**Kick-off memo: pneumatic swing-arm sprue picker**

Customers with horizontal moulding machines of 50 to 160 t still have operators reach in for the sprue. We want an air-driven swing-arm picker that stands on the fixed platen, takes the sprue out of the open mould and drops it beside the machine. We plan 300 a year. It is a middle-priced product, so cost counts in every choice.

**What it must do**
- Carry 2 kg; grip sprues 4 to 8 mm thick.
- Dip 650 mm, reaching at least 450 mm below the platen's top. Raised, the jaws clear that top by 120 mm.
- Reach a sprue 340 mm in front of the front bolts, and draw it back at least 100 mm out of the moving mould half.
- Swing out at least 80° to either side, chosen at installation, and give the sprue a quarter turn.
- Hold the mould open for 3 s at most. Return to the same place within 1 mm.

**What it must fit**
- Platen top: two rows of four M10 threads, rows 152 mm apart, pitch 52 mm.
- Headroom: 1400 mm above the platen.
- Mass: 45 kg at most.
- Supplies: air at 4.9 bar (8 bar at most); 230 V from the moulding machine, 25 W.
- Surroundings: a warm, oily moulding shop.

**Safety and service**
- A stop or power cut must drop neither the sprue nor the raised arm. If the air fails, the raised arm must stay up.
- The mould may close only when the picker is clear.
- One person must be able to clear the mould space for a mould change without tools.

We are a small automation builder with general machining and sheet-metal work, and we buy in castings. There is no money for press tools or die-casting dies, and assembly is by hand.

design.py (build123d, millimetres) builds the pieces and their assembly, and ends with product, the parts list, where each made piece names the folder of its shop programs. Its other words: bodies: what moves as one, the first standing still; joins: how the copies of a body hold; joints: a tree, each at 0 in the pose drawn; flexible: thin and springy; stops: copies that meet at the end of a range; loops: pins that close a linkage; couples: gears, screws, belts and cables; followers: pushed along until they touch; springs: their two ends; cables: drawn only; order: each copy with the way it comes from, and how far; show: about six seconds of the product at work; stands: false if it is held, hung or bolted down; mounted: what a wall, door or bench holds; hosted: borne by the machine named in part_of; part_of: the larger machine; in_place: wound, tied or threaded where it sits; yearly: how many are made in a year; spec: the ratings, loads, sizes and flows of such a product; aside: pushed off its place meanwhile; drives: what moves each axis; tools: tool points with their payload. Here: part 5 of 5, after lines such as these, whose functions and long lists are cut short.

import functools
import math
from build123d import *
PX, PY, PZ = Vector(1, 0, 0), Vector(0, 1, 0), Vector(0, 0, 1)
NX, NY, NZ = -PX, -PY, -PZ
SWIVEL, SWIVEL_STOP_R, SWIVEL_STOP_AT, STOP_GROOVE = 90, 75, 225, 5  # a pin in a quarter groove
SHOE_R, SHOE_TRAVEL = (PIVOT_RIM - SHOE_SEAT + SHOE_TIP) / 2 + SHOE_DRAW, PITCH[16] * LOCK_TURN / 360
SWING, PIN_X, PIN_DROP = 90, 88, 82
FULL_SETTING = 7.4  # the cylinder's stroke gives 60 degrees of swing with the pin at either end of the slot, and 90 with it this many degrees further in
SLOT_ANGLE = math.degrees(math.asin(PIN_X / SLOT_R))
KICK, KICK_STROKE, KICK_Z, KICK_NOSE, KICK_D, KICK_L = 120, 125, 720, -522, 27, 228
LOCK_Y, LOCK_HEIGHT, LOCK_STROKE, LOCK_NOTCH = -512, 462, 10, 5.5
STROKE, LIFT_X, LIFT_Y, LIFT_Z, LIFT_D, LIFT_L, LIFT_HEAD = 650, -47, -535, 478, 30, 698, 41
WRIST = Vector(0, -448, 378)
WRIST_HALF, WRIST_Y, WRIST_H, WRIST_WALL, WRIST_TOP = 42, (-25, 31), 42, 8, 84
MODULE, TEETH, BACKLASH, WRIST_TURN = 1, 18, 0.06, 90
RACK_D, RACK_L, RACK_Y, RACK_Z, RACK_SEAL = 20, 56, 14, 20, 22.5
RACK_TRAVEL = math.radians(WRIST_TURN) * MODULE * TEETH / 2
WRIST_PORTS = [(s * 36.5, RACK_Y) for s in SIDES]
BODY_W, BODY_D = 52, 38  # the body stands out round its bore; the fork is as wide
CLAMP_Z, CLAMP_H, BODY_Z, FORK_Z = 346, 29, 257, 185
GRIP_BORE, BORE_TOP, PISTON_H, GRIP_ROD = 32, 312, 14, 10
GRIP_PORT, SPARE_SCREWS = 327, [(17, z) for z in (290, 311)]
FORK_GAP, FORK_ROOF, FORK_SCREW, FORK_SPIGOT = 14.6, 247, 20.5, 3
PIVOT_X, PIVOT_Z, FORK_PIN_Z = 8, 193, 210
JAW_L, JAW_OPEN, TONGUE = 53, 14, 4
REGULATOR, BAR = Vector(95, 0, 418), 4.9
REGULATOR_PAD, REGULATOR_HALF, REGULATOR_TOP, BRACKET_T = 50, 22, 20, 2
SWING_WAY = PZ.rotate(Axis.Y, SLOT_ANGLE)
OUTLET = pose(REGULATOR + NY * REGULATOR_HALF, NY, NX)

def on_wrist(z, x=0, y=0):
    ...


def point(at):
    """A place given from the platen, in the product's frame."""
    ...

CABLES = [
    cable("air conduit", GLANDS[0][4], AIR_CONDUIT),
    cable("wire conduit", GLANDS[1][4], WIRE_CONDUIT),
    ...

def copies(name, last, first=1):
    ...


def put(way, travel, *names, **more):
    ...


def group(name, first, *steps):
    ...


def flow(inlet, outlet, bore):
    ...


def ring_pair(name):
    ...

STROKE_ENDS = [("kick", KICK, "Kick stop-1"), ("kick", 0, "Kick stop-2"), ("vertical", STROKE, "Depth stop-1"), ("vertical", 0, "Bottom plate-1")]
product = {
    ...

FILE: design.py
    "stops": [*[{"joint": "swivel", "at": at, "between": ["Swivel ring-1", "Swivel stop pin-1"]} for at in (0, SWIVEL)],
              *[{"joint": "lock shoe", "at": at, "between": ["Lock shoe-1", piece]} for at, piece in ((0, "Swivel pivot-1"), (SHOE_TRAVEL, "Swivel lever-1"))],
              *[{"joint": name, "at": at, "between": [f"Stop collar-{k + 1}", target]} for k, (name, at, target) in enumerate(STROKE_ENDS)],
              *[{"joint": "wrist rack", "at": at, "between": [f"Piston head-{k + 1}", f"Wrist stop screw-{k + 1}"]} for k, at in enumerate((0, RACK_TRAVEL))]],
    "springs": [{"copy": "Gripper spring-1", "from": ["gripper", point(on_wrist(BODY_Z + FORK_SPIGOT))], "to": ["piston", point(on_wrist(BORE_TOP - PISTON_H))]}],
    "drives": [  # at 0.49 MPa
        {"joint": "swing", "by": ["Swing cylinder-1", "Swing cylinder rod-1"], "rated": 101, "peak": 131, "speed": 110},  # at the full setting: 79 N m plumb, 131 on the way, 101 swung out
        {"joint": "kick", "by": ["Kick cylinder-1", "Kick cylinder rod-1"], "rated": 129, "peak": 154, "speed": 400},
        {"joint": "vertical", "by": ["Vertical cylinder-1", "Vertical cylinder rod-1"], "rated": 202, "peak": 240, "speed": 1200},
        {"joint": "drop lock", "by": ["Drop lock-1", "Drop lock pin-1"], "rated": 180, "peak": 200, "speed": 100},  # air draws the pin back; a spring inside the unit pushes it out
        {"joint": "wrist rack", "by": ["Wrist body-1", "Rack piston-1"], "rated": 133, "peak": 154, "speed": 47},  # 1.2 N m and 300 deg/s at the wrist
        {"joint": "grip", "by": ["Gripper body-1", "Gripper piston-1"], "rated": 330, "peak": 345, "speed": 65},  # after spring and seal; 170 N at each jaw on a 5 mm sprue, 130 N on 10 mm
    ],
    "tools": [{"on": "Jaw-1", "at": point(on_wrist(PIVOT_Z - JAW_L + 6)), "payload_kg": 2}],
    "cables": CABLES,
    "order": [
        {"put": ["Foot-1"]},
        put(PZ, 10, *copies("Foot washer", 4)), put(PZ, 40, *copies("Foot bolt", 4)), put(PZ, 25, "Swivel stop pin-1"),
        put(PZ, 30, "Swivel ring-1"), put(PZ, 40, "Swivel pivot-1"), put(PZ, 50, *copies("Pivot screw", 4)),
        put(PY, 45, "Lock shoe-1"), put(PY, 25, "Swivel lever-1"), put(PZ, 15, "Swivel nipple-1", *copies("Flange dowel", 2)),
        put(PZ, 30, "Column-1"), put(PZ, 30, *copies("Flange screw", 4)), put(NY, 30, "Anchor pin-1"),
        group("shaft", ["Swing shaft-1"], put(PY, 150, *ring_pair("Front")), put(PY, 140, "Bearing spacer-1")),
        put(NY, 160, "@shaft"), put(NY, 100, "Front cover-1"), put(NY, 25, *copies("Head screw", 4)), put(NZ, 15, "Key-1"),
        put(PY, 40, *ring_pair("Rear")), put(PY, 25, "Shaft nut-1"), put(PY, 10, "Rear cover-1"), put(PY, 20, *copies("Head screw", 8, 5)),
        put(PX, 20, "Regulator bracket-1"), put(PX, 20, *copies("Bracket screw", 2)),
        put(NZ, 90, "Regulator body-1", "Regulator knob-1", "Filter bowl-1", "Filter element-1", "Filter drain-1"),
        put(PZ, 65, "Regulator nut-1"), put(PY, 20, "Air inlet-1"), put(NY, 20, "Outlet elbow-1"),
        group("box", ["Control box-1"], put(NX, 135, "Partition-1"), put(PZ, 10, *copies("Grommet", 5, 4)),
              put(PX, 15, *copies("Clinch nut", 6, 3), *copies("Standoff", 7)), put(PY, 10, *copies("Clinch nut", 10, 7)), put(NY, 10, *copies("Clinch nut", 15, 11)),
              put(PY, 15, "Earth stud-1"), put(NY, 15, "Earth nut-1"), put(NY, 10, "Grommet-1"), put(NY, 10, "Grommet-2"), put(PX, 10, "Grommet-3"),
              put(NY, 15, "Power supply-1"), put(PY, 10, *copies("Supply screw", 2)), put(PY, 30, "Mains switch-1"), put(PY, 40, "Fuse holder-1"), put(NY, 40, "Fuse nut-1"),
              put(NZ, 20, "Pendant socket-1", "Machine socket-1", "Mains inlet-1"), put(PZ, 20, *copies("Socket nut", 3)),
              put(PZ, 20, "Large gland-1", "Small gland-1"), put(NZ, 20, "Large gland nut-1", "Small gland nut-1")),
        put(NX, 40, "@box"), put(NX, 140, *copies("Box screw", 4)),
        group("valves", ["Manifold-1"], put(NZ, 15, "Elbow 4 mm-1"), put(PZ, 15, "Elbow 8 mm-1"), put(NX, 30, "Grip valve-1", *copies("Grip valve coil", 2)),
              *[put(NX, 45, f"Valve-{k}", *copies("Valve coil", 2 * k, 2 * k - 1)) for k in range(1, 5)], put(NX, 45, "Lock valve-1", "Lock valve coil-1"),
              put(NX, 45, *copies("Valve screw", 12)), put(NX, 30, *copies("Port plug", 2)), put(NX, 30, *copies("Fitting 6 mm", 4), *copies("Fitting 4 mm", 4)), put(NX, 30, *copies("Valve throttle 4 mm", 2))),
        put(NX, 140, "@valves"), put(NX, 140, *copies("Manifold screw", 4)), put(PX, 15, *copies("Silencer", 2)),
        group("air valve", ["Air valve-1"], put(NZ, 15, "Supply tee-1"), put(PZ, 15, "Elbow 8 mm-2"), put(NX, 15, "Pressure switch-1")),
        put(NX, 60, "@air valve"), put(NX, 60, "Check valve-1"), put(PY, 15, *copies("Air valve screw", 2), "Silencer-3"), put(NX, 130, "Relay board-1"), put(NX, 20, *copies("Board screw", 7)),

        group("beam", ["Beam-1"], put(PX, 20, *copies("Kick rail", 2)), put(PX, 30, *copies("Rail screw", 24)),
              put(NY, 200, "Beam slot nut-1"), put(PY, 320, *copies("Beam slot nut", 3, 2)), put(PY, 15, *copies("Dowel sleeve", 2)),
              put(PY, 20, "Crank-1"), put(PY, 55, *copies("Beam screw", 4)), put(NY, 15, "Centre screw-1")),

        group("swing drive", ["Swing cylinder-1", "Swing cylinder rod-1"], put(SWING_WAY, 40, "Rod end nut-1"), put(SWING_WAY, 30, "Rod end-1", "Rod end ball-1"),
              {"put": copies("Swing switch", 2), "in_place": "opened"}, put(NX.rotate(Axis.Y, SLOT_ANGLE), 15, *copies("Throttle", 2)),
              put(NY, 30, "Crank pin-1"), put(PY, 10, "Pin washer-1"), put(PY, 25, "Pin screw-1")),
        put(NY, 60, "@swing drive"), put(NY, 10, "Pin washer-2"), put(NY, 25, "Pin screw-2"),
        put(NY, 90, "@beam"), put(PX, 60, *copies("Hub screw", 2)), put(NY, 25, "Crank washer-1"), put(NY, 25, "Crank nut-1"),

        group("drop lock", ["Drop lock-1", "Drop lock pin-1"], put(NY, 12, "Small fitting-1")),
        group("carriage", ["Carriage-1"], put(NX, 20, "Kick bracket-1", *copies("Shock bracket", 2)), put(NX, 35, "@drop lock"), put(PX, 30, *copies("Carriage screw", 8)),
              put(NX, 20, *copies("Kick block", 4)), put(PX, 25, *copies("Block screw", 16)), put(PX, 20, *copies("Arm block", 2), "Buffer bracket-1"),
              put(NX, 30, *copies("Block screw", 24, 17), *copies("Buffer screw", 4)), put(NX, 25, "Arm up sensor-1"), put(NX, 30, "Sensor nut-1"),
              put(PY, 10, *copies("Block nipple", 2), *copies("Block nipple", 6, 5)), put(NY, 10, *copies("Block nipple", 4, 3)),
              put(PZ, 70, "Shock absorber-3", "Shock plunger-3"), put(NZ, 70, "Shock absorber-4", "Shock plunger-4"), put(PZ, 60, "Stop collar-3"), put(NZ, 45, "Stop collar-4"),
              put(PZ, 15, "Chain bracket-1"), put(PZ, 25, *copies("Chain screw", 2)),
              put(NY, 60, "Shock absorber-1", "Shock plunger-1"), put(PY, 60, "Shock absorber-2", "Shock plunger-2"), put(NY, 60, "Stop collar-1"), put(PY, 45, "Stop collar-2"),
              put(NY, 60, "Kick cylinder-1", "Kick cylinder rod-1"), put(PY, 40, "Nose nut-1"), put(PY, 25, "Kick rod nut-1"),
              put(NY, 200, "Kick switch-1"), put(NY, 100, "Kick switch-2"), put(NX, 15, *copies("Kick throttle", 2))),
        put(NY, 560, "@carriage"), put(NY, 30, "End cap-1"), put(PX, 20, *copies("End cap screw", 2)),
        put(NZ, 40, *copies("Kick stop", 2)), put(NZ, 30, *copies("Clamping lever", 2)), {"put": ["Rod anchor-1"], "path": [[0, 20, 0], [0, 0, 30]]}, put(PZ, 30, "Clamping lever-3"),
        group("carriage box", ["Carriage box-1"], put(NX, 10, *copies("Clinch nut", 2)), put(PZ, 20, "Large gland-2", "Small gland-2"), put(NZ, 45, "Large gland nut-2", "Small gland nut-2")),
        put(PZ, 40, "@carriage box"), put(PX, 25, *copies("Carriage box screw", 2)),
        put(PX, 30, "Vertical cylinder head-1", "Vertical cylinder-1", "Vertical cylinder rod-1"), put(NX, 30, *copies("Carriage screw", 12, 9)),
        put(PX, 20, "Line clip-1", *copies("Tube union", 3), *copies("Lead plug", 4, 3)), put(PX, 20, "Clip screw-1"), put(NZ, 20, *copies("Lead plug", 2)),
        put(PZ, 470, "Cylinder steady-1"), put(PX, 25, *copies("Carriage screw", 14, 13)), put(NY, 15, *copies("Throttle", 4, 3)), {"put": copies("Cable tie", 5), "in_place": "tied"},

        group("arm", ["Arm profile-1"], put(NX, 20, "Arm rail-1"), put(NX, 30, *copies("Rail screw", 37, 25)), *[put(PZ, 65, name) for name in copies("Arm slot nut", 3)],
              put(PX, 35, "Depth stop-1"), put(PY, 30, *copies("Depth stop screw", 3)), put(PZ, 15, "Top plate-1"), put(PZ, 25, *copies("Plate screw", 8, 5))),
        put(PZ, 720, "@arm"), put(NZ, 20, "Rod washer-1"),
        group("bottom plate", ["Bottom plate-1"], put(PZ, 10, "Lock ramp-1"), put(NZ, 20, *copies("Ramp screw", 2))),
        {"put": ["@bottom plate"], "path": [[0, 0, -30]], "aside": {"Drop lock pin-1": [-LOCK_STROKE, 0, 0]}},
        put(NZ, 25, *copies("Plate screw", 4)), put(NZ, 20, "Floating nut-1"),
        group("mount", ["Wrist mount-1"], put(PZ, 20, *copies("Mount dowel", 2))), put(NZ, 20, "@mount"), put(NZ, 50, *copies("Mount screw", 4)),
        put(PZ, 15, "Chain bracket-2"), put(PZ, 25, *copies("Chain screw", 4, 3)),
        group("rack", ["Rack piston-1"], put(NX, 15, "Piston head-1"), put(NX, 15, "Rack seal-1")), group("rack head", ["Piston head-2"], put(PX, 15, "Rack seal-2")),
        group("pinion", ["Wrist pinion-1"], put(PZ, 15, *ring_pair("Upper")), put(PZ, 10, "Pinion washer-1"), put(PZ, 15, "Pinion screw-1")),
        group("wrist", ["Wrist body-1"], put(NX, 75, "@rack"), put(PX, 45, "@rack head"), put(PZ, 125, "@pinion"), put(NZ, 45, *ring_pair("Lower")),
              put(PZ, 50, *copies("Keeper washer", 2)), put(PZ, 60, *copies("Keeper screw", 2)),
              *[step for k, way in ((1, NX), (2, PX)) for step in (put(way, 10, f"Cap seal-{k}"), put(way, 10, f"Wrist cap-{k}"), put(way, 20, *copies("Wrist cap screw", 4 * k, 4 * k - 3)),
                                                                   put(way, 20, f"Wrist stop screw-{k}"), put(way, 30, f"Sealing nut-{k}"))],
              put(PZ, 55, *copies("Small fitting", 3, 2))),
        put(NZ, 45, "@wrist"), put(NY, 25, *copies("Wrist screw", 2)), put(PY, 25, *copies("Wrist screw", 4, 3)),
        group("piston", ["Gripper piston-1"], put(PZ, 15, "Piston seal-1"), {"put": ["Guide ring-1"], "in_place": "opened"}, put(PZ, 10, "Piston magnet-1")),
        group("fork", ["Gripper fork-1"], put(PZ, 20, "Rod bush-1")),
        *[group(f"jaw {k}", [f"Jaw-{k}"], put(way, 20, f"Link pin-{k}"), put(-way, 10, f"Toggle link-{2 * k - 1}"), put(way, 10, f"Toggle link-{2 * k}")) for k, way in ((1, NY), (2, PY))],
        group("gripper", ["Gripper body-1"], put(NZ, 65, "@piston"), put(NZ, 90, "Gripper spring-1"), put(NZ, 50, "@fork"), put(NZ, 85, *copies("Fork screw", 2)),
              put(NY, 40, "Fork pin-1"), put(PX, 40, "@jaw 1"), put(NX, 40, "@jaw 2"), put(NY, 40, *copies("Pivot pin", 2)), put(PY, 30, "Link pin-3"),
              put(PZ, 15, "Gripper clamp-1"), put(PZ, 45, *copies("Gripper screw", 2)), put(NX, 15, "Grip switch-1"), put(NX, 15, "Switch screw-1"), put(NX, 15, "Small fitting-4"), put(NY, 15, *copies("Switch screw", 3, 2))),
        put(NZ, 45, "@gripper"), put(PY, 20, "Dog screw-1"), put(NY, 30, "Pinch screw-1"), put(NX, 40, "Lead plug-5"),
        put(PX, 90, "Arm cover-1"), put(NY, 15, *copies("Cover screw", 4)), put(PY, 15, *copies("Cover screw", 8, 5)),
        group("lid", ["Box lid-1"], put(NY, 10, "Clinch nut-16"), put(PY, 15, "Earth stud-2"), put(NY, 15, "Earth nut-2")),
        put(NX, 40, "@lid"), put(NX, 50, "Valve lid-1"), put(NY, 15, *copies("Lid screw", 4)), put(PY, 15, *copies("Lid screw", 8, 5)),
    ],
    "joins": [  # the anchor pin, the floating nut and the screws in metal on the swinging parts are also set with thread lock
        ["Swivel stop pin-1", "Foot-1", "press"], ["Crank-1", "Swing shaft-1", "clamp"], ["Gripper clamp-1", "Wrist pinion-1", "clamp"],
        *[[f"{name} bearing inner ring-1", shaft, "press"] for name, shaft in (("Front", "Swing shaft-1"), ("Rear", "Swing shaft-1"), ("Upper", "Wrist pinion-1"), ("Lower", "Wrist pinion-1"))],
        *[[pin, "Gripper fork-1", "press"] for pin in (*copies("Pivot pin", 2), "Fork pin-1")],
        *[[f"Link pin-{k + 1}", piece, "press"] for k, piece in enumerate(("Jaw-1", "Jaw-2", "Gripper piston-1"))],
        *[[name, "Rack piston-1", "press"] for name in copies("Piston head", 2)], ["Rod bush-1", "Gripper fork-1", "press"], ["Lower bearing outer ring-1", "Wrist body-1", "press"],
        ["Piston magnet-1", "Gripper piston-1", "glue"], ["Mains switch-1", "Control box-1", "snap"],
        ["Partition-1", "Control box-1", "weld"],  # three spot welds in each flange
        *[[name, piece, "press"] for dowel_name, piece in (("Flange dowel", "Swivel ring-1"), ("Dowel sleeve", "Beam-1"), ("Mount dowel", "Wrist mount-1")) for name in copies(dowel_name, 2)],
        *[[name, "Carriage box-1", "press"] for name in copies("Clinch nut", 2)], ["Clinch nut-16", "Box lid-1", "press"],
        *[[name, "Control box-1", "press"] for name in copies("Clinch nut", 15, 3) + copies("Standoff", 7)],
        *[[f"{axis} switch-{k}", f"{axis} cylinder-1", "clamp"] for axis in ("Swing", "Kick") for k in (1, 2)],
        *[[name, "Vertical cylinder-1", "tie"] for name in copies("Cable tie", 5)],
    ],
    "show": [
        {"move": {"swing": 0, "swing setting": FULL_SETTING}, "seconds": 0.3}, {"move": {"drop lock": LOCK_STROKE}, "seconds": 0.2},  # the swing is set, and the air turned on
        {"move": {"vertical": STROKE}, "seconds": 0.7}, {"move": {"kick": KICK}, "seconds": 0.4}, {"move": {"grip": 6}, "seconds": 0.2},
        {"move": {"kick": 0}, "seconds": 0.4}, {"move": {"vertical": 0}, "seconds": 0.7},
        {"move": {"swing": SWING, "swing setting": FULL_SETTING, "wrist rack": RACK_TRAVEL}, "seconds": 0.8},
        {"move": {"vertical": STROKE}, "seconds": 0.7}, {"move": {"grip": 0}, "seconds": 0.2}, {"move": {"vertical": 0}, "seconds": 0.7},
        {"move": {"swing": 0, "swing setting": FULL_SETTING, "wrist rack": 0}, "seconds": 0.8},
    ],
    "stands": False,
    "mounted": ["Foot-1"],
    "part_of": "injection moulding machine",
    "spec": {"grams": 41000, "volts": 230, "watts": 25, "bar": BAR,
             "loads": [{"on": "Jaw-1", "newtons": 20, "way": list(NZ)}, *[{"in": name, "bar": 8} for name in ("Wrist body-1", "Gripper body-1")]],
             "work": [{"drive": "wrist rack", "by": "fluid", "out": "wrist", "travel": WRIST_TURN, "newtons": 1000, "rated": 154}],
             "flows": [flow(REGULATOR + PY * (REGULATOR_HALF + 130), (OUTLET * Pos(20, 0, 15.5)).position, 4),
                       *[flow(WRIST + (x, y, WRIST_H + 14), WRIST + (x, y, RACK_Z + 7), 2) for x, y in WRIST_PORTS],
                       flow(on_wrist(GRIP_PORT, -BODY_W / 2 - 14), on_wrist(BORE_TOP + 3), 2)]},
}
